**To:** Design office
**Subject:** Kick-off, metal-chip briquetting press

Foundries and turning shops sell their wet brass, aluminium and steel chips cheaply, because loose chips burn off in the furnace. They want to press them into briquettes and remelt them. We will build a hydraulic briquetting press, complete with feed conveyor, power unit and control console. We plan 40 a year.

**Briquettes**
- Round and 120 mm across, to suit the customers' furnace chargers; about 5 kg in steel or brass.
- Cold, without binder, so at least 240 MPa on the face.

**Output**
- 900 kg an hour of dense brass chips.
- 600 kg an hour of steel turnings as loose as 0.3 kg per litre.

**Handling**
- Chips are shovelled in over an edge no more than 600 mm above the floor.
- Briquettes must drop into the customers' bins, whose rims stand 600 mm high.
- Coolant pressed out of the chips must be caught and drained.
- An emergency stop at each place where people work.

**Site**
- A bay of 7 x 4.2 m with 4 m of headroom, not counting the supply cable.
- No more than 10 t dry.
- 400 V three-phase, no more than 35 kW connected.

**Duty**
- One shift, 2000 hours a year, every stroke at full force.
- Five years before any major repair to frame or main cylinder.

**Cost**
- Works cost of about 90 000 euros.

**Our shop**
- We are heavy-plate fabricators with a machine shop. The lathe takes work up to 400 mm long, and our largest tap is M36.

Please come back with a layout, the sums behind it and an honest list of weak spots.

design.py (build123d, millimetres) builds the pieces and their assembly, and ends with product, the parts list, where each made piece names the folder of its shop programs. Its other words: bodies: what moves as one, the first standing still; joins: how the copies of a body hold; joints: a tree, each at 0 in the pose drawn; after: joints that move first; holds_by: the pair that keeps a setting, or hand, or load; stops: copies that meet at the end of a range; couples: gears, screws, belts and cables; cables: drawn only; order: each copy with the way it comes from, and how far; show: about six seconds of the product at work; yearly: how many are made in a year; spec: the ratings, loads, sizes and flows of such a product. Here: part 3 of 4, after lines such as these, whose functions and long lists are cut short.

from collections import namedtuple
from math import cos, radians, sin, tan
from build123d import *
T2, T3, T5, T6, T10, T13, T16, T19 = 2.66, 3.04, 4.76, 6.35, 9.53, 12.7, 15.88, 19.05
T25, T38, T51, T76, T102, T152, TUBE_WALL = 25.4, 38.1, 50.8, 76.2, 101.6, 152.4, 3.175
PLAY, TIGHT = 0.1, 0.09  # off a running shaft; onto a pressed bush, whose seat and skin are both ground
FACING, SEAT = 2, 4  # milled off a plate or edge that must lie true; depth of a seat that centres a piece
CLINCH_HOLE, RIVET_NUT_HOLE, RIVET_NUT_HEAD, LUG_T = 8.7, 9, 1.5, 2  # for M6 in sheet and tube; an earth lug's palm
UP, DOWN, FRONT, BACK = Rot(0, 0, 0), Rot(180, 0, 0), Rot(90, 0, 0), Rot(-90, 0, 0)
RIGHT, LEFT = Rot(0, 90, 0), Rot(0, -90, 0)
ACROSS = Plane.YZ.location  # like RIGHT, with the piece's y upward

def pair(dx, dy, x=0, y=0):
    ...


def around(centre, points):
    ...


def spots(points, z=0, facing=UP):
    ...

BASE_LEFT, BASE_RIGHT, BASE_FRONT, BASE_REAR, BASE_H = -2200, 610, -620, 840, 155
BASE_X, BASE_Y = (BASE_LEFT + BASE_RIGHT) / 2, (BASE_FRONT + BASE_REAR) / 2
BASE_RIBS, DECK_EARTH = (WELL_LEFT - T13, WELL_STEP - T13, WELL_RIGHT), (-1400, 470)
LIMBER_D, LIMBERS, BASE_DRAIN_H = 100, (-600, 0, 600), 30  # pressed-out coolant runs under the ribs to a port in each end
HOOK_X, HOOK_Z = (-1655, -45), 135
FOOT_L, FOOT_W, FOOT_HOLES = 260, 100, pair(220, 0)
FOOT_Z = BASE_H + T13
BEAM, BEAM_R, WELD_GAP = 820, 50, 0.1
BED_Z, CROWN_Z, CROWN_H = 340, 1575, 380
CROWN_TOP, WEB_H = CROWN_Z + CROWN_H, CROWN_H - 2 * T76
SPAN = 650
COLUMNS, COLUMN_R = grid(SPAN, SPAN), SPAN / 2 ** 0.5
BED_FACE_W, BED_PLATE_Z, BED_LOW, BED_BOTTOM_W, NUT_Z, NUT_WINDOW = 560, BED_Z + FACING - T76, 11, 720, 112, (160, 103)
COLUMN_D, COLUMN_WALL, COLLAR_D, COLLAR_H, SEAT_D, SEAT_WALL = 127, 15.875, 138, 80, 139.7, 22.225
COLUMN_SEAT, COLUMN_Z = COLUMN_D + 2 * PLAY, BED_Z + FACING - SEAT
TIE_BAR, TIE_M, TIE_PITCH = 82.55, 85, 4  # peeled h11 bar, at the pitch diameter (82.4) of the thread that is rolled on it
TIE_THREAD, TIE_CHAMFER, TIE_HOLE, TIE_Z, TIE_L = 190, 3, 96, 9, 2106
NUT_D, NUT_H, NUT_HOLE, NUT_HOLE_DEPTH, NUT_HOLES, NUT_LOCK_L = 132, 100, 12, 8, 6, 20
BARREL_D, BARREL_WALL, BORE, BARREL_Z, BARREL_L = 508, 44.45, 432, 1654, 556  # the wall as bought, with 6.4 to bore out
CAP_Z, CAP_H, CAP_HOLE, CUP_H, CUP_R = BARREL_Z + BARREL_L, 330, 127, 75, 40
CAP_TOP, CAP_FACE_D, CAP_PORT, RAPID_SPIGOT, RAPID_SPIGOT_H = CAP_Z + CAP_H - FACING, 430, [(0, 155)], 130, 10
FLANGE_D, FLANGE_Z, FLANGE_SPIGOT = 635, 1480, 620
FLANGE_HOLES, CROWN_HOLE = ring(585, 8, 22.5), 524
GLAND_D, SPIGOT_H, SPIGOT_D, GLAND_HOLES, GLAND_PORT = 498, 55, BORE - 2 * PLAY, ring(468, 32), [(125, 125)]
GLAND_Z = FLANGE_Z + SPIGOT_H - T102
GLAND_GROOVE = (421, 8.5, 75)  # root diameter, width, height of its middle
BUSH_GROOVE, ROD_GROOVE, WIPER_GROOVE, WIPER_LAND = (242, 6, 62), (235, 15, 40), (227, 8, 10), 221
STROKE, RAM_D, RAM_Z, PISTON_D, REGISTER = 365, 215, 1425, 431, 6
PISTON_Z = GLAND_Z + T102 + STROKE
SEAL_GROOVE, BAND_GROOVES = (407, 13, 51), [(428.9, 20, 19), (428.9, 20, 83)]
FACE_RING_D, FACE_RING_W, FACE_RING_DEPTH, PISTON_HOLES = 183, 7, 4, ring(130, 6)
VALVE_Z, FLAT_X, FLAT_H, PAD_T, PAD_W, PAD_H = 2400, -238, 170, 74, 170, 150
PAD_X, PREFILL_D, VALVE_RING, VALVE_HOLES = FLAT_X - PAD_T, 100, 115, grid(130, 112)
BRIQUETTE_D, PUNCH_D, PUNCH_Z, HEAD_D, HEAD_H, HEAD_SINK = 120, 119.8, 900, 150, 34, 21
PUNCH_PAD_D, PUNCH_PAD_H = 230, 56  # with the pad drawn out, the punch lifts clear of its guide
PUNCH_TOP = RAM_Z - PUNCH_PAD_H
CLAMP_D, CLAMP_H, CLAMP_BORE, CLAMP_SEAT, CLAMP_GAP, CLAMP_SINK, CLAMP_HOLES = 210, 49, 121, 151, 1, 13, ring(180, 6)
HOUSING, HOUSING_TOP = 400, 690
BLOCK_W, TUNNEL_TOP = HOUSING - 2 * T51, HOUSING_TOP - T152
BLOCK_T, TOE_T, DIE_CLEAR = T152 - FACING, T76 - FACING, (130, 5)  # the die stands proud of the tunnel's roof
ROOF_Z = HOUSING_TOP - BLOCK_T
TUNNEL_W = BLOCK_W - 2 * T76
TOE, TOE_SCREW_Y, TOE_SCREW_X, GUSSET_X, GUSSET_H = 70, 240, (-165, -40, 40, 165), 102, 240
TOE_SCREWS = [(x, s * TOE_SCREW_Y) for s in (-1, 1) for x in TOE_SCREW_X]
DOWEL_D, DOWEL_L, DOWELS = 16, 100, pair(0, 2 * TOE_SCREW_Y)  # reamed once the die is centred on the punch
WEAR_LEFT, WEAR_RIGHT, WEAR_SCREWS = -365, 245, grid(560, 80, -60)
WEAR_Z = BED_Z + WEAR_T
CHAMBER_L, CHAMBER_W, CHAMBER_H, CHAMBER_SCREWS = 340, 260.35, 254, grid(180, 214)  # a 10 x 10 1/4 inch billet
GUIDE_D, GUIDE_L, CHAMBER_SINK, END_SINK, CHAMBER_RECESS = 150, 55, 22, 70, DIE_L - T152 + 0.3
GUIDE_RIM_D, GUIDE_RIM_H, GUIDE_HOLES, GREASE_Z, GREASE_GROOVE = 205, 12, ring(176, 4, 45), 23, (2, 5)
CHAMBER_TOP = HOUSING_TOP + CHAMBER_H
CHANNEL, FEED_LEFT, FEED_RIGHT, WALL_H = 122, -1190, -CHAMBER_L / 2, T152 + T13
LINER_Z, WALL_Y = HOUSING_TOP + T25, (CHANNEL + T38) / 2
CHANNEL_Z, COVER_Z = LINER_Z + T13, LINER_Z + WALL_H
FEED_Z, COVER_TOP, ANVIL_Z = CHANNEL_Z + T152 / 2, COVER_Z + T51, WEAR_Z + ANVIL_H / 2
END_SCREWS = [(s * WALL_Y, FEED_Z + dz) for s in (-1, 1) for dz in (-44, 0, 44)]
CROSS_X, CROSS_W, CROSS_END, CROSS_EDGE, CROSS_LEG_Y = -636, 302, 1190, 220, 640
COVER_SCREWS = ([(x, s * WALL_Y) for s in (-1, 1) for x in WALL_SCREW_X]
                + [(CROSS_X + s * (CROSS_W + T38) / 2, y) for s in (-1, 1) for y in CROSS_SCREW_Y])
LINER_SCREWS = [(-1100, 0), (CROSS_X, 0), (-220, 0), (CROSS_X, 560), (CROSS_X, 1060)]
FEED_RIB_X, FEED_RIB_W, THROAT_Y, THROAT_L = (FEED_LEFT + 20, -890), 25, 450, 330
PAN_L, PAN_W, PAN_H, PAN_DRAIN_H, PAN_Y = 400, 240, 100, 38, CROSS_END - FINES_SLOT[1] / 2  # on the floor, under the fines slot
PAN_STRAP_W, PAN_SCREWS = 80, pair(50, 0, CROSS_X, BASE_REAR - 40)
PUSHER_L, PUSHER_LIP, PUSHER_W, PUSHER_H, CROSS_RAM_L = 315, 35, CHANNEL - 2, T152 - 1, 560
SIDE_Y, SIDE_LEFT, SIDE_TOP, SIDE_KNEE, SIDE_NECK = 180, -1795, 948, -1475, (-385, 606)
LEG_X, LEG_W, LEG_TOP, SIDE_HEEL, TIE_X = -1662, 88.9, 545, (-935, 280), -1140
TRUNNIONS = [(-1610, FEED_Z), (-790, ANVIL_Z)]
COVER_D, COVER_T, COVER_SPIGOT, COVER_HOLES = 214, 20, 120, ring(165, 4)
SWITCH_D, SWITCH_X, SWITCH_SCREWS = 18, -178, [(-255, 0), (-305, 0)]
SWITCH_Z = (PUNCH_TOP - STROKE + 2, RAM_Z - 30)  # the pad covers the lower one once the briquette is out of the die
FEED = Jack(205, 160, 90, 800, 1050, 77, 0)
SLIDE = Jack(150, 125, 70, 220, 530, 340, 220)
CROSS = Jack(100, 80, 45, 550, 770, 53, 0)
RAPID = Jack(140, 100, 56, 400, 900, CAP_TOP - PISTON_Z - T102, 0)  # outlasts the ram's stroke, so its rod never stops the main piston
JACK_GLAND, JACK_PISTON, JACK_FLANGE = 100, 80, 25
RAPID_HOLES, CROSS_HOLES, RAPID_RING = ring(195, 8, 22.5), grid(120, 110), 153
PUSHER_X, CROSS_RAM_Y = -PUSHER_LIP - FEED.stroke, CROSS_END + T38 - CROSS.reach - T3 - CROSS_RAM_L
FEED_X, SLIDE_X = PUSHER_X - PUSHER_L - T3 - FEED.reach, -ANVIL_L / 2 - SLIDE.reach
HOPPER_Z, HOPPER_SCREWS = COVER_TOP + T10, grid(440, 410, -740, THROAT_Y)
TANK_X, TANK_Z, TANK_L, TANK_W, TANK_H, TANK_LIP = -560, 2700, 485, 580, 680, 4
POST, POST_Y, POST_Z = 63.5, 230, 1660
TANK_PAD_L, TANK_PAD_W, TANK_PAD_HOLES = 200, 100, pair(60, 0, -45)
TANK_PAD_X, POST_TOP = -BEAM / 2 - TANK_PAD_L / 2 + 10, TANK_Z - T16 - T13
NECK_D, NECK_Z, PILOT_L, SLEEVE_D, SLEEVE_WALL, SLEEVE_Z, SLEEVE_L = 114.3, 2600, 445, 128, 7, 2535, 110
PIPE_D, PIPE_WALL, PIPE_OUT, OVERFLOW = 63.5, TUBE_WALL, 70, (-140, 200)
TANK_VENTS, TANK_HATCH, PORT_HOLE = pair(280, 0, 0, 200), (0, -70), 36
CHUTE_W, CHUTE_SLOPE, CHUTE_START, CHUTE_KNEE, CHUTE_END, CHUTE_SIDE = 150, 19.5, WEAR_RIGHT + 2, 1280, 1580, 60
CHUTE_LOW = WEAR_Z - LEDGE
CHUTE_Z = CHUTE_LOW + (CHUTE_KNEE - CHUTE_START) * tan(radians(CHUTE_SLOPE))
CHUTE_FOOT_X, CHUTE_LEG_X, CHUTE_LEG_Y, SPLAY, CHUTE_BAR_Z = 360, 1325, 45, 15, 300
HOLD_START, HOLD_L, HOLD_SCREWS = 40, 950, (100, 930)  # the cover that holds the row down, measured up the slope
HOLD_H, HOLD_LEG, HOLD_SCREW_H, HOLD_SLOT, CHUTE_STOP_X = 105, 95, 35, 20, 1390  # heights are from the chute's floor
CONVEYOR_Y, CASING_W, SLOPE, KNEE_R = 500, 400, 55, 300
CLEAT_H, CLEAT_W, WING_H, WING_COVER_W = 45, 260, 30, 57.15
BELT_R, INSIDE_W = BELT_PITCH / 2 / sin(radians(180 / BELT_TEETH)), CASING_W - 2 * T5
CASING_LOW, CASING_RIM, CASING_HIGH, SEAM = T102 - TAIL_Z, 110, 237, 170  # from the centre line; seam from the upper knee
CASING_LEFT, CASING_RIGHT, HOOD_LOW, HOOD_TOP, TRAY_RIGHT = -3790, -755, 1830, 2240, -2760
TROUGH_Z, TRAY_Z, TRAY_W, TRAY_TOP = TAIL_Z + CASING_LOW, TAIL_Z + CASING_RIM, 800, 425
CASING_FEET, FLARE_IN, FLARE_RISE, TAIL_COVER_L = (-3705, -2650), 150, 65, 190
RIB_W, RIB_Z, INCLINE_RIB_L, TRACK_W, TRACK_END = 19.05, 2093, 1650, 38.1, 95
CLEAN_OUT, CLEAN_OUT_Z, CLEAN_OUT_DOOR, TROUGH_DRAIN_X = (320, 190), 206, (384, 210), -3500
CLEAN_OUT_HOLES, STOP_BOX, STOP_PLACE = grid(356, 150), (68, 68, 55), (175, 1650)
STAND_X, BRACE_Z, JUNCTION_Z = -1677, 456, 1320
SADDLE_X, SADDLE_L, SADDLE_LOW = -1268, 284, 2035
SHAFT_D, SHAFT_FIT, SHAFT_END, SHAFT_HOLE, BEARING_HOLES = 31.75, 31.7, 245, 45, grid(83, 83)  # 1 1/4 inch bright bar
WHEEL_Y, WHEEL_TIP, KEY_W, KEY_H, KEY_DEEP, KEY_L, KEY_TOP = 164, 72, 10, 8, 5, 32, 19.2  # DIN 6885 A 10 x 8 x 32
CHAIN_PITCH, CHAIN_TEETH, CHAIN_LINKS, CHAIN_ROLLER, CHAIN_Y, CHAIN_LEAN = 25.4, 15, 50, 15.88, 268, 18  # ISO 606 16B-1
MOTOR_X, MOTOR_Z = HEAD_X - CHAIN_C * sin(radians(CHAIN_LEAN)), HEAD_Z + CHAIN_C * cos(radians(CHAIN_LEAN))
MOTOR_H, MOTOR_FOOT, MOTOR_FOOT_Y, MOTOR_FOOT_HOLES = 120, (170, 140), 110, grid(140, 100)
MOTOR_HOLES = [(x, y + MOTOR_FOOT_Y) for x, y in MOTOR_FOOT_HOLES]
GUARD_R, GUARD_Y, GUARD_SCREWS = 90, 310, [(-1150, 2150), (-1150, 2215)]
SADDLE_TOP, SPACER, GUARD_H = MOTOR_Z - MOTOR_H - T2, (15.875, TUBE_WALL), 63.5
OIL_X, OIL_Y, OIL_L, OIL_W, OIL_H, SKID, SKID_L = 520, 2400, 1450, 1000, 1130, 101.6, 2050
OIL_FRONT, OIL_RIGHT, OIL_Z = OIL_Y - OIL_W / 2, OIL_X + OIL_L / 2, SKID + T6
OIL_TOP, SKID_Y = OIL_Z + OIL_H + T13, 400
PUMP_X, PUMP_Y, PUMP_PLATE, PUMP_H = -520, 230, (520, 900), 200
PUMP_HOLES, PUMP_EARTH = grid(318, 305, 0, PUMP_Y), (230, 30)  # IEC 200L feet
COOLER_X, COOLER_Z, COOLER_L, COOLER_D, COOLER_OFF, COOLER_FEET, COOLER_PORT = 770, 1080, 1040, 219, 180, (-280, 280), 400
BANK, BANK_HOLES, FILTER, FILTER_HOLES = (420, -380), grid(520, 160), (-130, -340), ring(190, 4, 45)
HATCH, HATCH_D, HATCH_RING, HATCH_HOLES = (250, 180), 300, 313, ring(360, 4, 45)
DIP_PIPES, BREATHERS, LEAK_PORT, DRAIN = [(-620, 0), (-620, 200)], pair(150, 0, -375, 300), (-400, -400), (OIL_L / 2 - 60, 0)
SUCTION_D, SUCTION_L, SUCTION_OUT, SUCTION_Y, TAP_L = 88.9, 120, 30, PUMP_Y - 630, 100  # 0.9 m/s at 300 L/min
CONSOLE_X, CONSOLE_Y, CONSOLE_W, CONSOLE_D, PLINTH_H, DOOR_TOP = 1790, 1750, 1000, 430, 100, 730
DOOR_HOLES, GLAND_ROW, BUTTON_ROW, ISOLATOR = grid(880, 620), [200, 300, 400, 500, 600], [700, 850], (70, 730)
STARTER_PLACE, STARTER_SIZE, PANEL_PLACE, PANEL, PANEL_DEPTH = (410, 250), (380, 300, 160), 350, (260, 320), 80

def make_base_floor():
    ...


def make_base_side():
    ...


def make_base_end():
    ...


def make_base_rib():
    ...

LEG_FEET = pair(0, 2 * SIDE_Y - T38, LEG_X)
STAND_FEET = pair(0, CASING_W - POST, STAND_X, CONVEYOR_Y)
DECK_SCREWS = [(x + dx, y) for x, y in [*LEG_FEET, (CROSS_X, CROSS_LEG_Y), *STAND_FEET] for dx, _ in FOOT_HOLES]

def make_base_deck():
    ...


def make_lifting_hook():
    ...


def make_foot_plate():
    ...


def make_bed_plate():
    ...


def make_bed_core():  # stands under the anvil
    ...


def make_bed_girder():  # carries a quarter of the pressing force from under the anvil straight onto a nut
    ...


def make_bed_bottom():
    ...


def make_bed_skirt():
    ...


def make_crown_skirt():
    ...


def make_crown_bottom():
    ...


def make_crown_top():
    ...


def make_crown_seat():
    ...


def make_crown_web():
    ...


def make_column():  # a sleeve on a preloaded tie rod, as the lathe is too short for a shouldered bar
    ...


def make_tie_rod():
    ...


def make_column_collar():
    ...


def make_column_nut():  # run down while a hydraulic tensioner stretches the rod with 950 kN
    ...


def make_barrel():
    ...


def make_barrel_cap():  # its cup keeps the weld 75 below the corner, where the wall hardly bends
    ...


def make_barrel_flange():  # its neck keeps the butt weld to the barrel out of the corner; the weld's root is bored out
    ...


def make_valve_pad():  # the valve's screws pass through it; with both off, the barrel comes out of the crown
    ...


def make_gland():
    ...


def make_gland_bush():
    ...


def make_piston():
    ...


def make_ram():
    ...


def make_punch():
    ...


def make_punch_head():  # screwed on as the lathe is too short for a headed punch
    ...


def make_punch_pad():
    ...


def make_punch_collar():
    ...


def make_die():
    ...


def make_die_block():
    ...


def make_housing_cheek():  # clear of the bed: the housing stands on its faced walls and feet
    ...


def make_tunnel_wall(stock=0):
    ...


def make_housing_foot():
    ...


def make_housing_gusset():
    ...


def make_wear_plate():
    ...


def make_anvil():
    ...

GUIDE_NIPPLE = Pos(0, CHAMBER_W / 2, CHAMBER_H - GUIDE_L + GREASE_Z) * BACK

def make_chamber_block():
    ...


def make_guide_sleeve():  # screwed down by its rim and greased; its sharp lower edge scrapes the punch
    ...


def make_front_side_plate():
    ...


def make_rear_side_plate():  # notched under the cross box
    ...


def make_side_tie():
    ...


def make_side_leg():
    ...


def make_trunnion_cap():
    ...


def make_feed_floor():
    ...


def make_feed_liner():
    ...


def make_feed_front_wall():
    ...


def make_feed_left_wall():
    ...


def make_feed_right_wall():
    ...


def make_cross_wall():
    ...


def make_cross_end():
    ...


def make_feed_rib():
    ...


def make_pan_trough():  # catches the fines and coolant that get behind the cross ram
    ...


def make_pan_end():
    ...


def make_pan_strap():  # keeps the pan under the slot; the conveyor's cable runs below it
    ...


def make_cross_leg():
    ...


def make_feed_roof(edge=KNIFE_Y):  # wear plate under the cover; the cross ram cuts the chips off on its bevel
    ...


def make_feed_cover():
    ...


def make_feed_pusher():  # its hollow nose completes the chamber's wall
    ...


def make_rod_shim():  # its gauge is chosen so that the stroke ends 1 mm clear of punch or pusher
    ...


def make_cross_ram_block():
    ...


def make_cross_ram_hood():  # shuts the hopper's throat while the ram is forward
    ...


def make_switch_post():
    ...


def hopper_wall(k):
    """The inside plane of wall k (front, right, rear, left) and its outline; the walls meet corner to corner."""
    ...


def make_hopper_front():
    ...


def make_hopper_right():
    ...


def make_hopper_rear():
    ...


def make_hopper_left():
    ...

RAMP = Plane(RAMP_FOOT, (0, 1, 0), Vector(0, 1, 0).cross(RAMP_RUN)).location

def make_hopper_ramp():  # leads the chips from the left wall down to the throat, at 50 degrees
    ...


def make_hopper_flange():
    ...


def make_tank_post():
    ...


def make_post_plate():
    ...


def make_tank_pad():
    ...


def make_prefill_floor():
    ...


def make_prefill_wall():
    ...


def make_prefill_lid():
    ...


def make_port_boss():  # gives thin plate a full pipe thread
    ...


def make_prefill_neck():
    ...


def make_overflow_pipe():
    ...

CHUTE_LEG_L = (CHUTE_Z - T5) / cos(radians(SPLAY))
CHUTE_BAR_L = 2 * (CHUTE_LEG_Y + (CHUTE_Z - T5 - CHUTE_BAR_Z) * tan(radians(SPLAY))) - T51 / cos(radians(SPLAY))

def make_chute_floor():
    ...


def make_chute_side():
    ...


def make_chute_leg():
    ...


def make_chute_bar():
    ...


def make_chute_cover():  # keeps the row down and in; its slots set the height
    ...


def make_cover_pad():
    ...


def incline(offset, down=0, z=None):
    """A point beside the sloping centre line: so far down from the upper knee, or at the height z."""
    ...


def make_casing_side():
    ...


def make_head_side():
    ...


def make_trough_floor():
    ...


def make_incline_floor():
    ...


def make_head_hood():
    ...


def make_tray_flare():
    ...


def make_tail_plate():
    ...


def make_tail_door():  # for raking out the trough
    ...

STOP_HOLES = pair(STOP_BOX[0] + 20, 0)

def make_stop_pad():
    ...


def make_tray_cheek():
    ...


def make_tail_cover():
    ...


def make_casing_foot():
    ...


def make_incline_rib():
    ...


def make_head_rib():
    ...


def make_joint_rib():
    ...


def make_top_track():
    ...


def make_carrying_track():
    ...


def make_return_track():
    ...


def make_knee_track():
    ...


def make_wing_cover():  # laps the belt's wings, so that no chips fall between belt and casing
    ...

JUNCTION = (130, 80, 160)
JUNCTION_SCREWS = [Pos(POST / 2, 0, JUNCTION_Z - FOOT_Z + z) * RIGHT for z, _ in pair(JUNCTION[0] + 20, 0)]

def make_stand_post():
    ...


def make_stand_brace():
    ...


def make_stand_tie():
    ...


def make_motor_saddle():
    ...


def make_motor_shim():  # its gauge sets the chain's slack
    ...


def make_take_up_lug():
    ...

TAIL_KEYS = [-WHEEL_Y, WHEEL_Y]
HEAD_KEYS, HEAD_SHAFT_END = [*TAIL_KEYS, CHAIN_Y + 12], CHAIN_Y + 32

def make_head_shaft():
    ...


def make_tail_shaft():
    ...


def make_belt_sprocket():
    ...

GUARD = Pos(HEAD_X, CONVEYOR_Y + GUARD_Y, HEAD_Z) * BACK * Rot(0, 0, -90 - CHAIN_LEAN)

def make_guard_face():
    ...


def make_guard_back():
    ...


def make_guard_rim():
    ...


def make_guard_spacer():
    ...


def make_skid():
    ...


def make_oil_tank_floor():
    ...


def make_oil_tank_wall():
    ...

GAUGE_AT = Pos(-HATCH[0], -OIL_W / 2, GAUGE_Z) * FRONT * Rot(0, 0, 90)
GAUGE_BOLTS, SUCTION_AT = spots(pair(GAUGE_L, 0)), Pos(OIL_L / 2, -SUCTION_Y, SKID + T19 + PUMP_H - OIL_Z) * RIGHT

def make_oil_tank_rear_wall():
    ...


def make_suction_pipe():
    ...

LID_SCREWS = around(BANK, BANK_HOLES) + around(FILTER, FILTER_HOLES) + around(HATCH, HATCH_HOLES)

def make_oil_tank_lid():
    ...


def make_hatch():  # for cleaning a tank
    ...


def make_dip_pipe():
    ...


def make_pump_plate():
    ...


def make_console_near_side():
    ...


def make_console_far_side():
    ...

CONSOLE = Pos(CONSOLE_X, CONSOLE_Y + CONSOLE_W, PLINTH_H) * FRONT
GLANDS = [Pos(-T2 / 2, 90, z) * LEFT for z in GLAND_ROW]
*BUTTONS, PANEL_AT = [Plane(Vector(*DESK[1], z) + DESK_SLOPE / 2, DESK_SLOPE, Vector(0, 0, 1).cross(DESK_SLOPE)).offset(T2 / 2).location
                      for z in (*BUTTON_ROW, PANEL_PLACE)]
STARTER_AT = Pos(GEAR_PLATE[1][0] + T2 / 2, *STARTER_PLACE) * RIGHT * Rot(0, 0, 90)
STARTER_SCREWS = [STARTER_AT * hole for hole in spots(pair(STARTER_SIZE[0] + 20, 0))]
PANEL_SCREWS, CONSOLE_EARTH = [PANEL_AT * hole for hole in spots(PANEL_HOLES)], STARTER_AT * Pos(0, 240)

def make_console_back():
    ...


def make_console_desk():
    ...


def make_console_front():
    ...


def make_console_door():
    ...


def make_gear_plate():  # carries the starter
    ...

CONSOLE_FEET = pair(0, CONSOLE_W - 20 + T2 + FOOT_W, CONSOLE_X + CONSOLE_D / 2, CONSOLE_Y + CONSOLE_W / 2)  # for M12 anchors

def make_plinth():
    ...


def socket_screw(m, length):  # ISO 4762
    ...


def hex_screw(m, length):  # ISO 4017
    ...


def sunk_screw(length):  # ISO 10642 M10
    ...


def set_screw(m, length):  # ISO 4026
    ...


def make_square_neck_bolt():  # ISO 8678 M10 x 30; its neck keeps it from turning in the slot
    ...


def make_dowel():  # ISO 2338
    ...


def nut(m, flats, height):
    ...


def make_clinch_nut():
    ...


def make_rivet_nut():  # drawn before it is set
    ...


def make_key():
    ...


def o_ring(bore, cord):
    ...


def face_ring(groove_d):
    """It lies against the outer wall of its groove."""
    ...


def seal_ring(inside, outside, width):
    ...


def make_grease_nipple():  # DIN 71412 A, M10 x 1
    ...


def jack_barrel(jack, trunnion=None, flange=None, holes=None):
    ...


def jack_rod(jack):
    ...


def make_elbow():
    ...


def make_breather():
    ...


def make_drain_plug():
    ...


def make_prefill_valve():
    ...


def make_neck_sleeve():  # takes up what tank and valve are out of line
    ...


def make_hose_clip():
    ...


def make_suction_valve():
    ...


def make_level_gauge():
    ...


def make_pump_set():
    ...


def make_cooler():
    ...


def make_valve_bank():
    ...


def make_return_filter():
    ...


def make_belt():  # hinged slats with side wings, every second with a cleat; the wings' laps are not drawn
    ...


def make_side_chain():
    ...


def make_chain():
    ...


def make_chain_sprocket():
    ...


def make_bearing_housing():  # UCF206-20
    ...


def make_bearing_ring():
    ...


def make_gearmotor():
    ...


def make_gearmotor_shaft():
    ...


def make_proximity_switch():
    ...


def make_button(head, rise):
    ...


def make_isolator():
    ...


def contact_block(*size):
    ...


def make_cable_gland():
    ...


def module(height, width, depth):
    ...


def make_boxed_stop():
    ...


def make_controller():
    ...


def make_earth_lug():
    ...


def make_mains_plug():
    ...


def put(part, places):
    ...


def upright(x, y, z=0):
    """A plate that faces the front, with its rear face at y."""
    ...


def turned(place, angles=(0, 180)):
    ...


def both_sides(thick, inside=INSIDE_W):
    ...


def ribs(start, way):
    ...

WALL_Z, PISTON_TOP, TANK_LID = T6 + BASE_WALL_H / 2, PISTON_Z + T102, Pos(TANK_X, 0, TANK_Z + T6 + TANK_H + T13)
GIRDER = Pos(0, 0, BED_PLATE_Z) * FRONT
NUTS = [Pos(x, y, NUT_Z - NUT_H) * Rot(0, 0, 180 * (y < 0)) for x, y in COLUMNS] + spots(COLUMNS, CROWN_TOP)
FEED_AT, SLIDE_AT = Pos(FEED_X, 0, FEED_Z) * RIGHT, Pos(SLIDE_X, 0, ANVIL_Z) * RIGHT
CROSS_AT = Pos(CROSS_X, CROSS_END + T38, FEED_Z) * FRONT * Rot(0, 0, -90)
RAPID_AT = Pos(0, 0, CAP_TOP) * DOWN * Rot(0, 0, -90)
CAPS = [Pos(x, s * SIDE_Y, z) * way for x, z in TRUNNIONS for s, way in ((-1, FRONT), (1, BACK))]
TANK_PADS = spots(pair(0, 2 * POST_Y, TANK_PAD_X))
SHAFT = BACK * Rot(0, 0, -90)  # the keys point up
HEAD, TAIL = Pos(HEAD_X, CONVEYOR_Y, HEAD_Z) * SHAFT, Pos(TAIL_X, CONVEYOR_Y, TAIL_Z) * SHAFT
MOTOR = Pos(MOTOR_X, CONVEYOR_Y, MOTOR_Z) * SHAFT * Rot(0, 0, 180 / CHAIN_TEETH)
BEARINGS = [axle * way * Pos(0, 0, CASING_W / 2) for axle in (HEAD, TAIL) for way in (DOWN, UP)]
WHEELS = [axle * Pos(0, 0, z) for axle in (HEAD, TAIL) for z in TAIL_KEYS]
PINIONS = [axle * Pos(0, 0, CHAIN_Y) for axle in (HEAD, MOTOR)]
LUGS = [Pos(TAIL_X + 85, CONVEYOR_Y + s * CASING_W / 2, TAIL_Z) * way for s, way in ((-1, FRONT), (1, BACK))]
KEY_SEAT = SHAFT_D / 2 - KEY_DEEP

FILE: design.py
LID, COOLER = Pos(OIL_X, OIL_Y, OIL_TOP), upright(COOLER_X, OIL_FRONT - T16, COOLER_Z)
PUMP = Pos(PUMP_X, OIL_Y, SKID + T19)
CASE_DRAIN = LID * Pos(*DIP_PIPES[1], PIPE_OUT)
ELBOWS = [*spots(CAP_PORT, CAP_TOP), *spots(GLAND_PORT, GLAND_Z, Rot(0, 180, 0)), LID * Pos(*LEAK_PORT) * Rot(0, 0, 180),
          CASE_DRAIN * Pos(0, 0, T16) * Rot(0, 0, 90)]
BOSSES = [Pos(OIL_X, OIL_Y, SKID) * Pos(*DRAIN) * DOWN, Pos(TROUGH_DRAIN_X, CONVEYOR_Y, TROUGH_Z) * DOWN]
BASE_DRAINS = [Pos(x, BASE_Y, T6 + BASE_DRAIN_H) * way for x, way in ((BASE_LEFT, LEFT), (BASE_RIGHT, RIGHT))]

PAN_DRAIN = Pos(CROSS_X, PAN_Y + PAN_W / 2, PAN_DRAIN_H) * BACK
HATCHES, OIL_REAR = [LID * Pos(*HATCH), TANK_LID * Pos(*TANK_HATCH)], Pos(OIL_X, OIL_Y, OIL_Z) * Rot(0, 0, 180)
GAUGE, SUCTION = OIL_REAR * GAUGE_AT, OIL_REAR * SUCTION_AT * Pos(0, 0, SUCTION_OUT)
TAIL_DOOR = Pos(CASING_LEFT - T3, CONVEYOR_Y, CLEAN_OUT_Z) * ACROSS
STOP = upright(0, CONVEYOR_Y + CASING_W / 2 + T10) * Pos(*incline(*STOP_PLACE)) * Rot(0, 0, SLOPE) * DOWN
STOPS = [STOP, Pos(CHUTE_STOP_X, CHUTE_W / 2 + T5 + T10, CHUTE_Z + 24) * BACK]
CHUTE_AT = Pos(CHUTE_START, 0, CHUTE_LOW) * FRONT * Rot(0, 0, CHUTE_SLOPE)  # x runs up the slope
COVER_PADS = [CHUTE_AT * Pos(s, HOLD_SCREW_H, side * (CHUTE_W / 2 + T5)) * way for side, way in ((1, UP), (-1, DOWN)) for s in HOLD_SCREWS]
DOOR = CONSOLE * Pos(CONSOLE_D - T2 / 2, (DOOR_TOP + T2) / 2, CONSOLE_W / 2) * RIGHT

CONTROLS = [CONSOLE * place for place in (*BUTTONS, Pos(*ISOLATOR, CONSOLE_W + T2))]
STARTER, CONTROLLER, BLOCKS = CONSOLE * STARTER_AT, CONSOLE * PANEL_AT, [control * Pos(0, 0, -T2) * DOWN for control in CONTROLS]
JUNCTION_AT, PLUG = Pos(STAND_X + POST / 2 + RIVET_NUT_HEAD, STAND_FEET[0][1], JUNCTION_Z) * RIGHT, Pos(1550, 3300, 65) * BACK
RIVET_NUTS = [Pos(*STAND_FEET[0], FOOT_Z) * hole for hole in JUNCTION_SCREWS]
CLINCH_NUTS = ([CONSOLE * hole * Pos(0, 0, -T2) * DOWN for hole in (*STARTER_SCREWS, CONSOLE_EARTH, *PANEL_SCREWS)]
               + [DOOR * hole for hole in spots(DOOR_HOLES, 0, DOWN)] + [TAIL_DOOR * hole for hole in spots(CLEAN_OUT_HOLES, T3)])
EARTHS = [Pos(*DECK_EARTH, BASE_H), PUMP * Pos(*PUMP_EARTH) * Rot(0, 0, -90), CONSOLE * CONSOLE_EARTH]
UPHILL = Vector(cos(radians(SLOPE)), sin(radians(SLOPE)))

if __name__ == "__main__":
    assembly = Compound(children=[
        Pos(BASE_X, BASE_Y) * make_base_floor(),  # Base floor-1
        *put(make_base_side(), [upright(BASE_X, y, WALL_Z) for y in (BASE_FRONT + T13, BASE_REAR)]),  # Base side
        *put(make_base_end(), [Pos(x, BASE_Y, WALL_Z) * ACROSS for x in (BASE_LEFT, BASE_RIGHT - T13)]),  # Base end
        *put(make_base_rib(), [Pos(x, BASE_Y, WALL_Z) * ACROSS for x in BASE_RIBS]),  # Base rib
        Pos(0, 0, BASE_H - T13) * make_base_deck(),  # Base deck-1
        *put(make_lifting_hook(), [Pos(x - s * T19 / 2, y, HOOK_Z) * Rot(0, 0, 90 * s) * FRONT for s, y in ((-1, BASE_FRONT), (1, BASE_REAR)) for x in HOOK_X]),  # Lifting hook
        *put(make_foot_plate(), spots([*LEG_FEET, (CROSS_X, CROSS_LEG_Y), *STAND_FEET], BASE_H) + [Pos(CHUTE_FOOT_X, 0, BED_Z) * Rot(0, 0, 90)] + spots(CONSOLE_FEET)),  # Foot plate
        *put(hex_screw(12, 25), spots(DECK_SCREWS, FOOT_Z) + spots([(CHUTE_FOOT_X, y) for y, _ in FOOT_HOLES], BED_Z + T13)),  # Foot screw

        Pos(0, 0, BED_PLATE_Z) * make_bed_plate(),  # Bed plate-1
        Pos(0, 0, BED_LOW + T38) * Rot(0, 0, 45) * make_bed_core(),  # Bed core-1
        *put(make_bed_girder(), turned(GIRDER, range(45, 360, 90))),  # Bed girder
        Pos(0, 0, BED_LOW) * make_bed_bottom(),  # Bed bottom-1
        *put(make_bed_skirt(), turned(Pos(0, (T10 - BEAM) / 2, T6))),  # Bed skirt
        *put(make_tie_rod(), spots(COLUMNS, TIE_Z)),  # Tie rod
        *put(make_column(), spots(COLUMNS, COLUMN_Z)),  # Column
        *put(make_column_collar(), spots(COLUMNS, CROWN_Z - COLLAR_H)),  # Column collar
        *put(make_column_nut(), NUTS),  # Column nut
        *put(set_screw(10, NUT_LOCK_L), [place * Pos(0, TIE_M / 2 + NUT_LOCK_L, NUT_H / 2) * BACK for place in NUTS]),  # Nut set screw
        Pos(0, 0, CROWN_Z) * make_crown_bottom(),  # Crown bottom-1
        Pos(0, 0, CROWN_TOP - T76) * make_crown_top(),  # Crown top-1
        *put(make_crown_seat(), spots(COLUMNS, CROWN_Z + T76)),  # Crown seat
        *put(make_crown_web(), turned(upright(0, (T51 - SPAN) / 2, CROWN_Z + CROWN_H / 2), (0, 90, 180, 270))),  # Crown web
        *put(make_crown_skirt(), turned(Pos(0, (T10 - BEAM) / 2, CROWN_Z))),  # Crown skirt

        Pos(0, 0, BARREL_Z) * make_barrel(),  # Barrel-1
        Pos(0, 0, CAP_Z) * make_barrel_cap(),  # Barrel cap-1
        Pos(0, 0, FLANGE_Z) * make_barrel_flange(),  # Barrel flange-1
        *put(socket_screw(20, 130), spots(FLANGE_HOLES, FLANGE_Z, DOWN)),  # Flange screw
        Pos(PAD_X, 0, VALVE_Z) * ACROSS * make_valve_pad(),  # Valve pad-1
        Pos(0, 0, GLAND_Z) * make_gland(),  # Gland-1
        Pos(0, 0, GLAND_Z) * make_gland_bush(),  # Gland bush-1
        *put(socket_screw(16, 70), spots(GLAND_HOLES, GLAND_Z, DOWN)),  # Gland screw
        Pos(0, 0, GLAND_Z + GLAND_GROOVE[2]) * o_ring(GLAND_GROOVE[0], 7),  # Gland O-ring-1
        Pos(0, 0, GLAND_Z + BUSH_GROOVE[2]) * o_ring(BUSH_GROOVE[0], 5),  # Bush O-ring-1
        Pos(0, 0, GLAND_Z + ROD_GROOVE[2]) * seal_ring(RAM_D - 3.5, ROD_GROOVE[0], 14),  # Rod seal-1
        Pos(0, 0, GLAND_Z + WIPER_GROOVE[2]) * seal_ring(RAM_D - 1.5, WIPER_GROOVE[0], 7),  # Wiper-1
        Pos(0, 0, PISTON_Z) * make_piston(),  # Piston-1
        Pos(0, 0, PISTON_Z + SEAL_GROOVE[2]) * seal_ring(SEAL_GROOVE[0], BORE + 3, 12),  # Piston seal-1
        *put(seal_ring(BAND_GROOVES[0][0], BORE - PLAY, 19.5), [Pos(0, 0, PISTON_Z + z) for _, _, z in BAND_GROOVES]),  # Wear band
        Pos(0, 0, PISTON_Z + REGISTER + FACE_RING_DEPTH / 2) * face_ring(FACE_RING_D),  # Ram O-ring-1
        Pos(0, 0, RAM_Z) * make_ram(),  # Ram-1
        *put(socket_screw(20, 130), spots(PISTON_HOLES, PISTON_TOP)),  # Piston screw
        *put(make_elbow(), ELBOWS),  # Elbow
        RAPID_AT * jack_barrel(RAPID, flange=240, holes=[(-y, -x) for x, y in RAPID_HOLES]),  # Rapid cylinder-1
        RAPID_AT * jack_rod(RAPID),  # Rapid rod-1
        Pos(0, 0, CAP_TOP + FACE_RING_DEPTH / 2) * face_ring(RAPID_RING),  # Rapid O-ring-1
        *put(socket_screw(20, 55), spots(RAPID_HOLES, CAP_TOP + JACK_FLANGE)),  # Rapid screw
        Pos(TANK_X, 0, VALVE_Z) * make_prefill_valve(),  # Prefill valve-1
        *put(o_ring(VALVE_RING - 10, 5), [Pos(x - FACE_RING_DEPTH / 2, 0, VALVE_Z) * LEFT for x in (PAD_X, FLAT_X)]),  # Valve O-ring
        Pos(TANK_X, 0, SLEEVE_Z) * make_neck_sleeve(),  # Neck sleeve-1
        *put(make_hose_clip(), [Pos(TANK_X, 0, SLEEVE_Z + z) for z in (10, SLEEVE_L - 30)]),  # Hose clip
        *put(socket_screw(20, 130), [Pos(PAD_X - JACK_FLANGE, y, VALVE_Z + z) * LEFT for y, z in VALVE_HOLES]),  # Valve screw

        *put(make_tank_post(), spots(pair(0, 2 * POST_Y, -(BEAM + POST) / 2), POST_Z)),  # Tank post
        *put(make_post_plate(), [pad * Pos(0, 0, POST_TOP) for pad in TANK_PADS]),  # Post plate
        *put(make_tank_pad(), [pad * Pos(0, 0, TANK_Z - T16) for pad in TANK_PADS] + [COOLER * Pos(x, 0, -T16) for x in COOLER_FEET]),  # Tank pad
        *put(hex_screw(12, 25), [pad * hole for pad in TANK_PADS for hole in spots(TANK_PAD_HOLES, POST_TOP, DOWN)]),  # Tank screw
        Pos(TANK_X, 0, TANK_Z) * make_prefill_floor(),  # Prefill floor-1
        *put(make_prefill_wall(), [Pos(TANK_X, 0, TANK_Z + T6) * way for way in turned(UP)]),  # Prefill wall
        TANK_LID * Pos(0, 0, -T13) * make_prefill_lid(),  # Prefill lid-1
        Pos(TANK_X, 0, NECK_Z) * make_prefill_neck(),  # Prefill neck-1
        Pos(TANK_X + OVERFLOW[0], OVERFLOW[1], TANK_Z - PIPE_OUT) * make_overflow_pipe(),  # Overflow pipe-1
        *put(make_port_boss(), [*BOSSES, CASE_DRAIN, PAN_DRAIN]),  # Port boss
        *put(make_breather(), [TANK_LID * hole for hole in spots(TANK_VENTS)] + [LID * hole for hole in spots(BREATHERS)]),  # Breather

        Pos(0, 0, PUNCH_Z) * make_punch(),  # Punch-1
        Pos(0, 0, PUNCH_TOP - HEAD_H) * make_punch_head(),  # Punch head-1
        Pos(0, 0, PUNCH_TOP - HEAD_SINK) * socket_screw(20, 45),  # Punch screw-1
        Pos(0, 0, PUNCH_TOP) * make_punch_pad(),  # Punch pad-1
        Pos(0, 0, PUNCH_TOP - CLAMP_GAP - CLAMP_H) * make_punch_collar(),  # Punch collar-1
        *put(socket_screw(12, 110), spots(CLAMP_HOLES, PUNCH_TOP - CLAMP_GAP - CLAMP_H + CLAMP_SINK, DOWN)),  # Collar screw
        Pos(0, 0, TUNNEL_TOP) * make_die(),  # Die-1
        Pos(0, 0, ROOF_Z) * make_die_block(),  # Die block-1
        *put(make_housing_cheek(), turned(upright(0, -BLOCK_W / 2, (BED_Z + FACING + HOUSING_TOP) / 2))),  # Housing cheek
        *put(make_tunnel_wall(), turned(upright(0, -TUNNEL_W / 2, BED_Z))),  # Tunnel wall
        *put(make_housing_foot(), turned(Pos(0, -(HOUSING + TOE) / 2, BED_Z))),  # Housing foot
        *put(make_housing_gusset(), [way for s in (-1, 1) for way in turned(Pos(s * GUSSET_X + T38 / 2, -HOUSING / 2, BED_Z + TOE_T) * Rot(0, 0, -90) * FRONT)]),  # Housing gusset
        *put(socket_screw(20, 110), spots(TOE_SCREWS, BED_Z + TOE_T)),  # Housing screw
        *put(make_dowel(), spots(DOWELS, BED_Z + TOE_T - DOWEL_L)),  # Housing dowel
        Pos(0, 0, BED_Z) * make_wear_plate(),  # Wear plate-1

        *put(sunk_screw(55), spots(WEAR_SCREWS, WEAR_Z - 1)),  # Wear plate screw
        Pos(0, 0, WEAR_Z) * make_anvil(),  # Anvil-1
        Pos(0, 0, HOUSING_TOP) * make_chamber_block(),  # Chamber block-1
        Pos(0, 0, CHAMBER_TOP) * make_guide_sleeve(),  # Guide sleeve-1
        *put(sunk_screw(30), spots(GUIDE_HOLES, CHAMBER_TOP - 1)),  # Guide screw
        *put(socket_screw(20, 260), spots(CHAMBER_SCREWS, CHAMBER_TOP - CHAMBER_SINK)),  # Chamber screw
        *put(socket_screw(16, 300), [Pos(CHAMBER_L / 2 - END_SINK, y, z) * RIGHT for y, z in END_SCREWS]),  # Feed box screw

        upright(0, T38 - SIDE_Y) * make_front_side_plate(),  # Front side plate-1
        upright(0, SIDE_Y) * make_rear_side_plate(),  # Rear side plate-1
        Pos(TIE_X, 0, HOUSING_TOP - 50) * ACROSS * make_side_tie(),  # Side tie-1
        *put(make_side_leg(), [upright(x, y + T38 / 2, (FOOT_Z + LEG_TOP) / 2) for x, y in LEG_FEET]),  # Side leg
        *put(make_trunnion_cap(), CAPS),  # Trunnion cap
        *put(hex_screw(16, 45), [cap * hole for cap in CAPS for hole in spots(COVER_HOLES, COVER_T)]),  # Cap screw
        *put(make_grease_nipple(), [cap * Pos(0, 0, COVER_T) for cap in CAPS] + [Pos(0, 0, HOUSING_TOP) * GUIDE_NIPPLE]),  # Grease nipple
        FEED_AT * jack_barrel(FEED, TRUNNIONS[0][0] - FEED_X),  # Feed cylinder-1
        FEED_AT * jack_rod(FEED),  # Feed rod-1

        SLIDE_AT * jack_barrel(SLIDE, TRUNNIONS[1][0] - SLIDE_X),  # Anvil cylinder-1
        SLIDE_AT * jack_rod(SLIDE),  # Anvil rod-1
        CROSS_AT * jack_barrel(CROSS, flange=(150, 160), holes=[(y, x) for x, y in CROSS_HOLES]),  # Cross cylinder-1
        CROSS_AT * jack_rod(CROSS),  # Cross rod-1
        *put(make_rod_shim(), [FEED_AT * Pos(0, 0, FEED.reach), CROSS_AT * Pos(0, 0, CROSS.reach)]),  # Rod shim
        *put(hex_screw(16, 45), [Pos(CROSS_X + x, CROSS_END + T38 + JACK_FLANGE, FEED_Z + z) * BACK for x, z in CROSS_HOLES]),  # Cross cylinder screw
        Pos(0, 0, HOUSING_TOP) * make_feed_floor(),  # Feed floor-1
        Pos(0, 0, LINER_Z) * make_feed_liner(),  # Feed liner-1
        *put(sunk_screw(30), spots(LINER_SCREWS, CHANNEL_Z - 1)),  # Liner screw
        Pos(0, -WALL_Y, LINER_Z) * make_feed_front_wall(),  # Feed front wall-1
        Pos(0, WALL_Y, LINER_Z) * make_feed_left_wall(),  # Feed left wall-1
        Pos(0, WALL_Y, LINER_Z) * make_feed_right_wall(),  # Feed right wall-1
        *put(make_cross_wall(), spots(pair(CROSS_W + T38, 0, CROSS_X), LINER_Z, Rot(0, 0, 90))),  # Cross wall
        upright(CROSS_X, CROSS_END + T38, LINER_Z + WALL_H / 2) * make_cross_end(),  # Cross end-1
        *put(make_feed_rib(), [Pos(x, -WALL_Y - (T38 + FEED_RIB_W) / 2, LINER_Z + (WALL_H - 1) / 2) * ACROSS for x in FEED_RIB_X]),  # Feed rib
        Pos(CROSS_X, CROSS_LEG_Y, FOOT_Z) * make_cross_leg(),  # Cross leg-1
        Pos(CROSS_X - PAN_L / 2, PAN_Y, T3 / 2) * ACROSS * make_pan_trough(),  # Pan trough-1
        *put(make_pan_end(), [Pos(x, PAN_Y, PAN_H / 2) * ACROSS for x in (CROSS_X - PAN_L / 2 - T3, CROSS_X + PAN_L / 2)]),  # Pan end
        Pos(CROSS_X - PAN_STRAP_W / 2, 0) * ACROSS * make_pan_strap(),  # Pan strap-1
        *put(hex_screw(6, 12), spots(PAN_SCREWS, BASE_H + T3)),  # Pan screw
        Pos(0, 0, COVER_Z) * make_feed_roof(),  # Feed roof-1
        Pos(0, 0, COVER_Z + T13) * make_feed_cover(),  # Feed cover-1
        *put(socket_screw(16, 70), spots(COVER_SCREWS, COVER_TOP)),  # Cover screw
        Pos(PUSHER_X, 0, CHANNEL_Z) * make_feed_pusher(),  # Feed pusher-1
        *put(make_cross_ram_block(), [Pos(CROSS_X, CROSS_RAM_Y + y, CHANNEL_Z) for y in (T76 / 2, CROSS_RAM_L - T76 / 2)]),  # Cross ram block
        Pos(CROSS_X, CROSS_RAM_Y + T76, CHANNEL_Z + PUSHER_H - 1 - T6 / 2) * BACK * make_cross_ram_hood(),  # Cross ram hood-1
        upright(0, 25, COVER_TOP) * make_switch_post(),  # Switch post-1
        *put(hex_screw(12, 25), spots(SWITCH_SCREWS, COVER_TOP + T13)),  # Switch post screw
        *put(make_proximity_switch(), [Pos(-PUNCH_PAD_D / 2 - 5, 0, z) * LEFT for z in SWITCH_Z]),  # Proximity switch
        *put(nut(SWITCH_D, 24, 4), [Pos(SWITCH_X + s * T13 / 2, 0, z) * way for s, way in ((-1, LEFT), (1, RIGHT)) for z in SWITCH_Z]),  # Switch nut
        Pos(0, 0, COVER_TOP) * make_hopper_flange(),  # Hopper flange-1
        hopper_wall(0)[0] * make_hopper_front(),  # Hopper front-1
        hopper_wall(1)[0] * make_hopper_right(),  # Hopper right-1
        hopper_wall(2)[0] * make_hopper_rear(),  # Hopper rear-1
        hopper_wall(3)[0] * make_hopper_left(),  # Hopper left-1
        RAMP * make_hopper_ramp(),  # Hopper ramp-1
        *put(hex_screw(12, 25), spots(HOPPER_SCREWS, HOPPER_Z)),  # Hopper screw

        upright(0, CHUTE_W / 2) * make_chute_floor(),  # Chute floor-1
        *put(make_chute_side(), [upright(0, -CHUTE_W / 2), upright(0, CHUTE_W / 2 + T5)]),  # Chute side
        *put(make_chute_leg(), [Pos(CHUTE_LEG_X, 0) * way for way in turned(Pos(-CHUTE_LEG_Y - CHUTE_LEG_L * sin(radians(SPLAY)), 0) * Rot(0, SPLAY, 0), (90, 270))]),  # Chute leg
        Pos(CHUTE_LEG_X, -CHUTE_BAR_L / 2, CHUTE_BAR_Z) * SHAFT * make_chute_bar(),  # Chute bar-1
        CHUTE_AT * Pos(HOLD_START, HOLD_H + T3 / 2) * RIGHT * Rot(0, 0, 180) * make_chute_cover(),  # Chute cover-1
        *put(make_cover_pad(), COVER_PADS),  # Cover pad
        *put(hex_screw(6, 12), [pad * Pos(0, 0, T10 + T3) for pad in COVER_PADS]),  # Chute screw

        *put(make_casing_side(), both_sides(T5)),  # Casing side
        *put(make_head_side(), both_sides(T5)),  # Head side
        upright(0, CONVEYOR_Y + INSIDE_W / 2) * make_trough_floor(),  # Trough floor-1
        upright(0, CONVEYOR_Y + INSIDE_W / 2) * make_incline_floor(),  # Incline floor-1
        upright(0, CONVEYOR_Y + INSIDE_W / 2) * make_head_hood(),  # Head hood-1
        *put(make_casing_foot(), [upright(x, CONVEYOR_Y + INSIDE_W / 2, T51) for x in CASING_FEET]),  # Casing foot
        *put(make_tray_flare(), [Pos(TRAY_RIGHT, CONVEYOR_Y, TRAY_Z) * Rot(0, 0, 180) * ACROSS, Pos(CASING_LEFT, CONVEYOR_Y, TRAY_Z) * ACROSS]),  # Tray flare
        *put(make_tray_cheek(), [Pos(TRAY_RIGHT + T3, CONVEYOR_Y) * Rot(0, 0, 180) * ACROSS, Pos(TRAY_RIGHT, CONVEYOR_Y) * ACROSS]),  # Tray cheek
        Pos(CASING_LEFT - T3, CONVEYOR_Y) * ACROSS * make_tail_plate(),  # Tail plate-1
        TAIL_DOOR * Pos(0, 0, -T3) * make_tail_door(),  # Tail door-1
        Pos(CASING_LEFT + TAIL_COVER_L / 2, CONVEYOR_Y, TRAY_Z + T3) * make_tail_cover(),  # Tail cover-1
        *put(make_incline_rib(), ribs(incline(CASING_RIM, SEAM + 5), (-UPHILL.X, -UPHILL.Y))),  # Incline rib
        *put(make_joint_rib(), ribs(incline(CASING_LOW + 2, SEAM), (-UPHILL.Y, UPHILL.X))),  # Joint rib
        *put(make_head_rib(), ribs((SADDLE_X + SADDLE_L / 2 + 10, RIB_Z), (1, 0))),  # Head rib
        *put(make_top_track(), both_sides(TRACK_W, INSIDE_W - 2 * TRACK_W)),  # Top track
        *put(make_carrying_track(), both_sides(TRACK_W, INSIDE_W - 2 * TRACK_W)),  # Carrying track
        *put(make_return_track(), both_sides(TRACK_W, INSIDE_W - 2 * TRACK_W)),  # Return track
        *put(make_knee_track(), both_sides(TRACK_W, INSIDE_W - 2 * TRACK_W)),  # Knee track
        *put(make_wing_cover(), both_sides(WING_COVER_W, INSIDE_W - 2 * WING_COVER_W)),  # Wing cover
        *put(make_stand_post(), spots(STAND_FEET, FOOT_Z)),  # Stand post
        *put(make_stand_brace(), [Pos(x - POST / 2, y, BRACE_Z) * LEFT for x, y in STAND_FEET]),  # Stand brace
        Pos(STAND_X, STAND_FEET[0][1] + POST / 2, BRACE_Z) * BACK * make_stand_tie(),  # Stand tie-1
        Plane((SADDLE_X + SADDLE_L / 2, CONVEYOR_Y, SADDLE_TOP - T13 / 2), (0, 1, 0), (-1, 0, 0)).location * make_motor_saddle(),  # Motor saddle-1
        Pos(MOTOR_X, CONVEYOR_Y + MOTOR_FOOT_Y, SADDLE_TOP) * make_motor_shim(),  # Motor shim-1
        *put(make_take_up_lug(), LUGS),  # Take-up lug
        *put(hex_screw(10, 100), [lug * Pos(69, 0, T25 / 2) * RIGHT for lug in LUGS]),  # Take-up screw
        *put(nut(10, 16, 8.4), [lug * Pos(T25 / 2, 0, T25 / 2) * RIGHT for lug in LUGS]),  # Take-up nut
        *put(make_bearing_housing(), BEARINGS),  # Bearing housing
        *put(make_bearing_ring(), BEARINGS),  # Bearing ring
        *put(set_screw(6, 5), [unit * Pos(SHAFT_FIT / 2 + 5, 0, 35) * RIGHT for unit in BEARINGS]),  # Bearing set screw
        *put(hex_screw(10, 30), [unit * hole for unit in BEARINGS[:2] for hole in spots(BEARING_HOLES, -T5, DOWN)]),  # Bearing screw
        *put(make_square_neck_bolt(), [unit * hole for unit in BEARINGS[2:] for hole in spots(BEARING_HOLES, -T5, DOWN)]),  # Tail bearing bolt
        *put(nut(10, 16, 8.4), [unit * hole for unit in BEARINGS for hole in spots(BEARING_HOLES, 14)]),  # Bearing nut
        HEAD * make_head_shaft(),  # Head shaft-1
        TAIL * make_tail_shaft(),  # Tail shaft-1
        *put(make_key(), [axle * Pos(KEY_SEAT, 0, z) * RIGHT for axle, keys in ((HEAD, HEAD_KEYS), (TAIL, TAIL_KEYS)) for z in keys]),  # Key
        *put(make_belt_sprocket(), WHEELS),  # Belt sprocket
        *put(set_screw(8, 12), [wheel * Pos(KEY_SEAT + KEY_H + 12, 0) * RIGHT for wheel in WHEELS]),  # Belt sprocket screw
        upright(0, CONVEYOR_Y) * make_belt(),  # Belt-1
        *put(make_side_chain(), [upright(0, CONVEYOR_Y + y) for y in TAIL_KEYS]),  # Side chain
        Pos(MOTOR_X, CONVEYOR_Y, MOTOR_Z) * make_gearmotor(),  # Gearmotor-1
        MOTOR * make_gearmotor_shaft(),  # Gearmotor shaft-1
        *put(hex_screw(12, 30), spots(around((MOTOR_X, CONVEYOR_Y), MOTOR_HOLES), SADDLE_TOP + T2 + T13)),  # Gearmotor screw
        *put(make_chain_sprocket(), PINIONS),  # Chain sprocket
        *put(set_screw(8, 12), [wheel * Pos(KEY_SEAT + KEY_H + 12, 0, 20) * RIGHT for wheel in PINIONS]),  # Chain sprocket screw
        GUARD * Pos(0, 0, CHAIN_Y - GUARD_Y) * make_chain(),  # Chain-1
        GUARD * make_guard_face(),  # Guard face-1
        GUARD * Pos(0, 0, -GUARD_H - T2) * make_guard_back(),  # Guard back-1
        GUARD * make_guard_rim(),  # Guard rim-1
        *put(make_guard_spacer(), [upright(x, CONVEYOR_Y + GUARD_Y, z) for x, z in GUARD_SCREWS]),  # Guard spacer
        *put(hex_screw(8, 110), [Pos(x, CONVEYOR_Y + GUARD_Y + T2, z) * BACK for x, z in GUARD_SCREWS]),  # Guard screw
        JUNCTION_AT * module(*JUNCTION),  # Junction box-1

        *put(make_rivet_nut(), RIVET_NUTS),  # Rivet nut
        *put(hex_screw(6, 25), [hole * Pos(0, 0, RIVET_NUT_HEAD + T5) for hole in RIVET_NUTS]),  # Junction box screw
        *put(make_stop_pad(), [stop * Pos(0, 0, -T10) for stop in STOPS]),  # Stop pad
        *put(make_boxed_stop(), STOPS),  # Boxed emergency stop
        *put(hex_screw(6, 12), [stop * hole for stop in STOPS for hole in spots(STOP_HOLES, T5)]),  # Stop screw

        *put(make_skid(), [Pos(OIL_RIGHT - SKID_L, OIL_Y + s * SKID_Y, SKID / 2) * RIGHT for s in (-1, 1)]),  # Skid
        Pos(OIL_X, OIL_Y, SKID) * make_oil_tank_floor(),  # Oil tank floor-1
        Pos(OIL_X, OIL_Y, OIL_Z) * make_oil_tank_wall(),  # Oil tank wall-1
        OIL_REAR * make_oil_tank_rear_wall(),  # Oil tank rear wall-1
        SUCTION * Pos(0, 0, -SUCTION_L) * make_suction_pipe(),  # Suction pipe-1
        SUCTION * make_suction_valve(),  # Suction valve-1
        GAUGE * make_level_gauge(),  # Level gauge-1
        *put(nut(12, 18, 10.8), [GAUGE * bolt * Pos(0, 0, -T5) * DOWN for bolt in GAUGE_BOLTS]),  # Gauge nut
        LID * Pos(0, 0, -T13) * make_oil_tank_lid(),  # Oil tank lid-1
        *put(make_drain_plug(), [place * Pos(0, 0, T16) for place in BOSSES] + BASE_DRAINS + [PAN_DRAIN * Pos(0, 0, T16)]),  # Drain plug
        *put(make_dip_pipe(), [LID * place for place in spots(DIP_PIPES, PIPE_OUT - OIL_H)]),  # Dip pipe
        *put(make_hatch(), HATCHES),  # Hatch
        *put(face_ring(HATCH_RING), [hatch * Pos(0, 0, FACE_RING_DEPTH / 2) for hatch in HATCHES]),  # Hatch O-ring
        LID * Pos(*BANK) * make_valve_bank(),  # Valve bank-1
        LID * Pos(*FILTER) * make_return_filter(),  # Return filter-1
        *put(hex_screw(12, 25), [LID * hole for hole in spots(LID_SCREWS, T13)] + [HATCHES[1] * hole for hole in spots(HATCH_HOLES, T13)]),  # Lid screw
        COOLER * make_cooler(),  # Oil cooler-1

        *put(hex_screw(12, 25), [COOLER * Pos(x, 0) * hole for x in COOLER_FEET for hole in spots(TANK_PAD_HOLES, T13)]),  # Cooler screw
        PUMP * Pos(0, 0, -T19) * make_pump_plate(),  # Pump plate-1
        PUMP * make_pump_set(),  # Pump set-1
        *put(hex_screw(16, 45), [PUMP * hole for hole in spots(PUMP_HOLES, 26)]),  # Pump screw

        *put(make_plinth(), [Pos(CONSOLE_X + CONSOLE_D / 2, CONSOLE_Y + CONSOLE_W / 2) * way for way in turned(Pos(0, 10 - CONSOLE_D / 2), (90, 270))]),  # Plinth
        CONSOLE * make_console_back(),  # Console back-1
        CONSOLE * make_console_desk(),  # Console desk-1
        CONSOLE * Pos(0, 0, CONSOLE_W) * make_console_near_side(),  # Console near side-1
        CONSOLE * Pos(0, 0, -T2) * make_console_far_side(),  # Console far side-1
        CONSOLE * make_gear_plate(),  # Gear plate-1
        DOOR * make_console_front(),  # Console front-1
        DOOR * Pos(0, 0, T2) * make_console_door(),  # Console door-1
        *put(hex_screw(6, 12), [DOOR * hole for hole in spots(DOOR_HOLES, 2 * T2)] + [TAIL_DOOR * hole for hole in spots(CLEAN_OUT_HOLES, -T3, DOWN)]),  # Door screw
        *put(make_clinch_nut(), CLINCH_NUTS),  # Clinch nut
        *put(make_earth_lug(), EARTHS),  # Earth lug
        *put(hex_screw(6, 12), [place * Pos(0, 0, LUG_T) for place in EARTHS]),  # Earth screw
        STARTER * module(*STARTER_SIZE),  # Starter-1
        CONTROLLER * make_controller(),  # Controller-1
        *put(hex_screw(6, 12), [CONSOLE * hole * Pos(0, 0, T5) for hole in STARTER_SCREWS + PANEL_SCREWS]),  # Module screw
        CONTROLS[0] * make_button(30, 22),  # Start button-1
        CONTROLS[1] * make_button(40, 39),  # Emergency stop-1
        CONTROLS[2] * make_isolator(),  # Isolator-1
        BLOCKS[0] * contact_block(36, 40, 48),  # Start contacts-1
        BLOCKS[1] * contact_block(36, 40, 48),  # Stop contacts-1
        BLOCKS[2] * contact_block(70, 80, 70),  # Isolator contacts-1
        *put(make_cable_gland(), [CONSOLE * hole for hole in GLANDS]),  # Cable gland
        *put(nut(40, 50, 9.5), [CONSOLE * hole * Pos(0, 0, -T2) * DOWN for hole in GLANDS]),  # Gland nut
        PLUG * make_mains_plug(),  # Mains plug-1
    ])
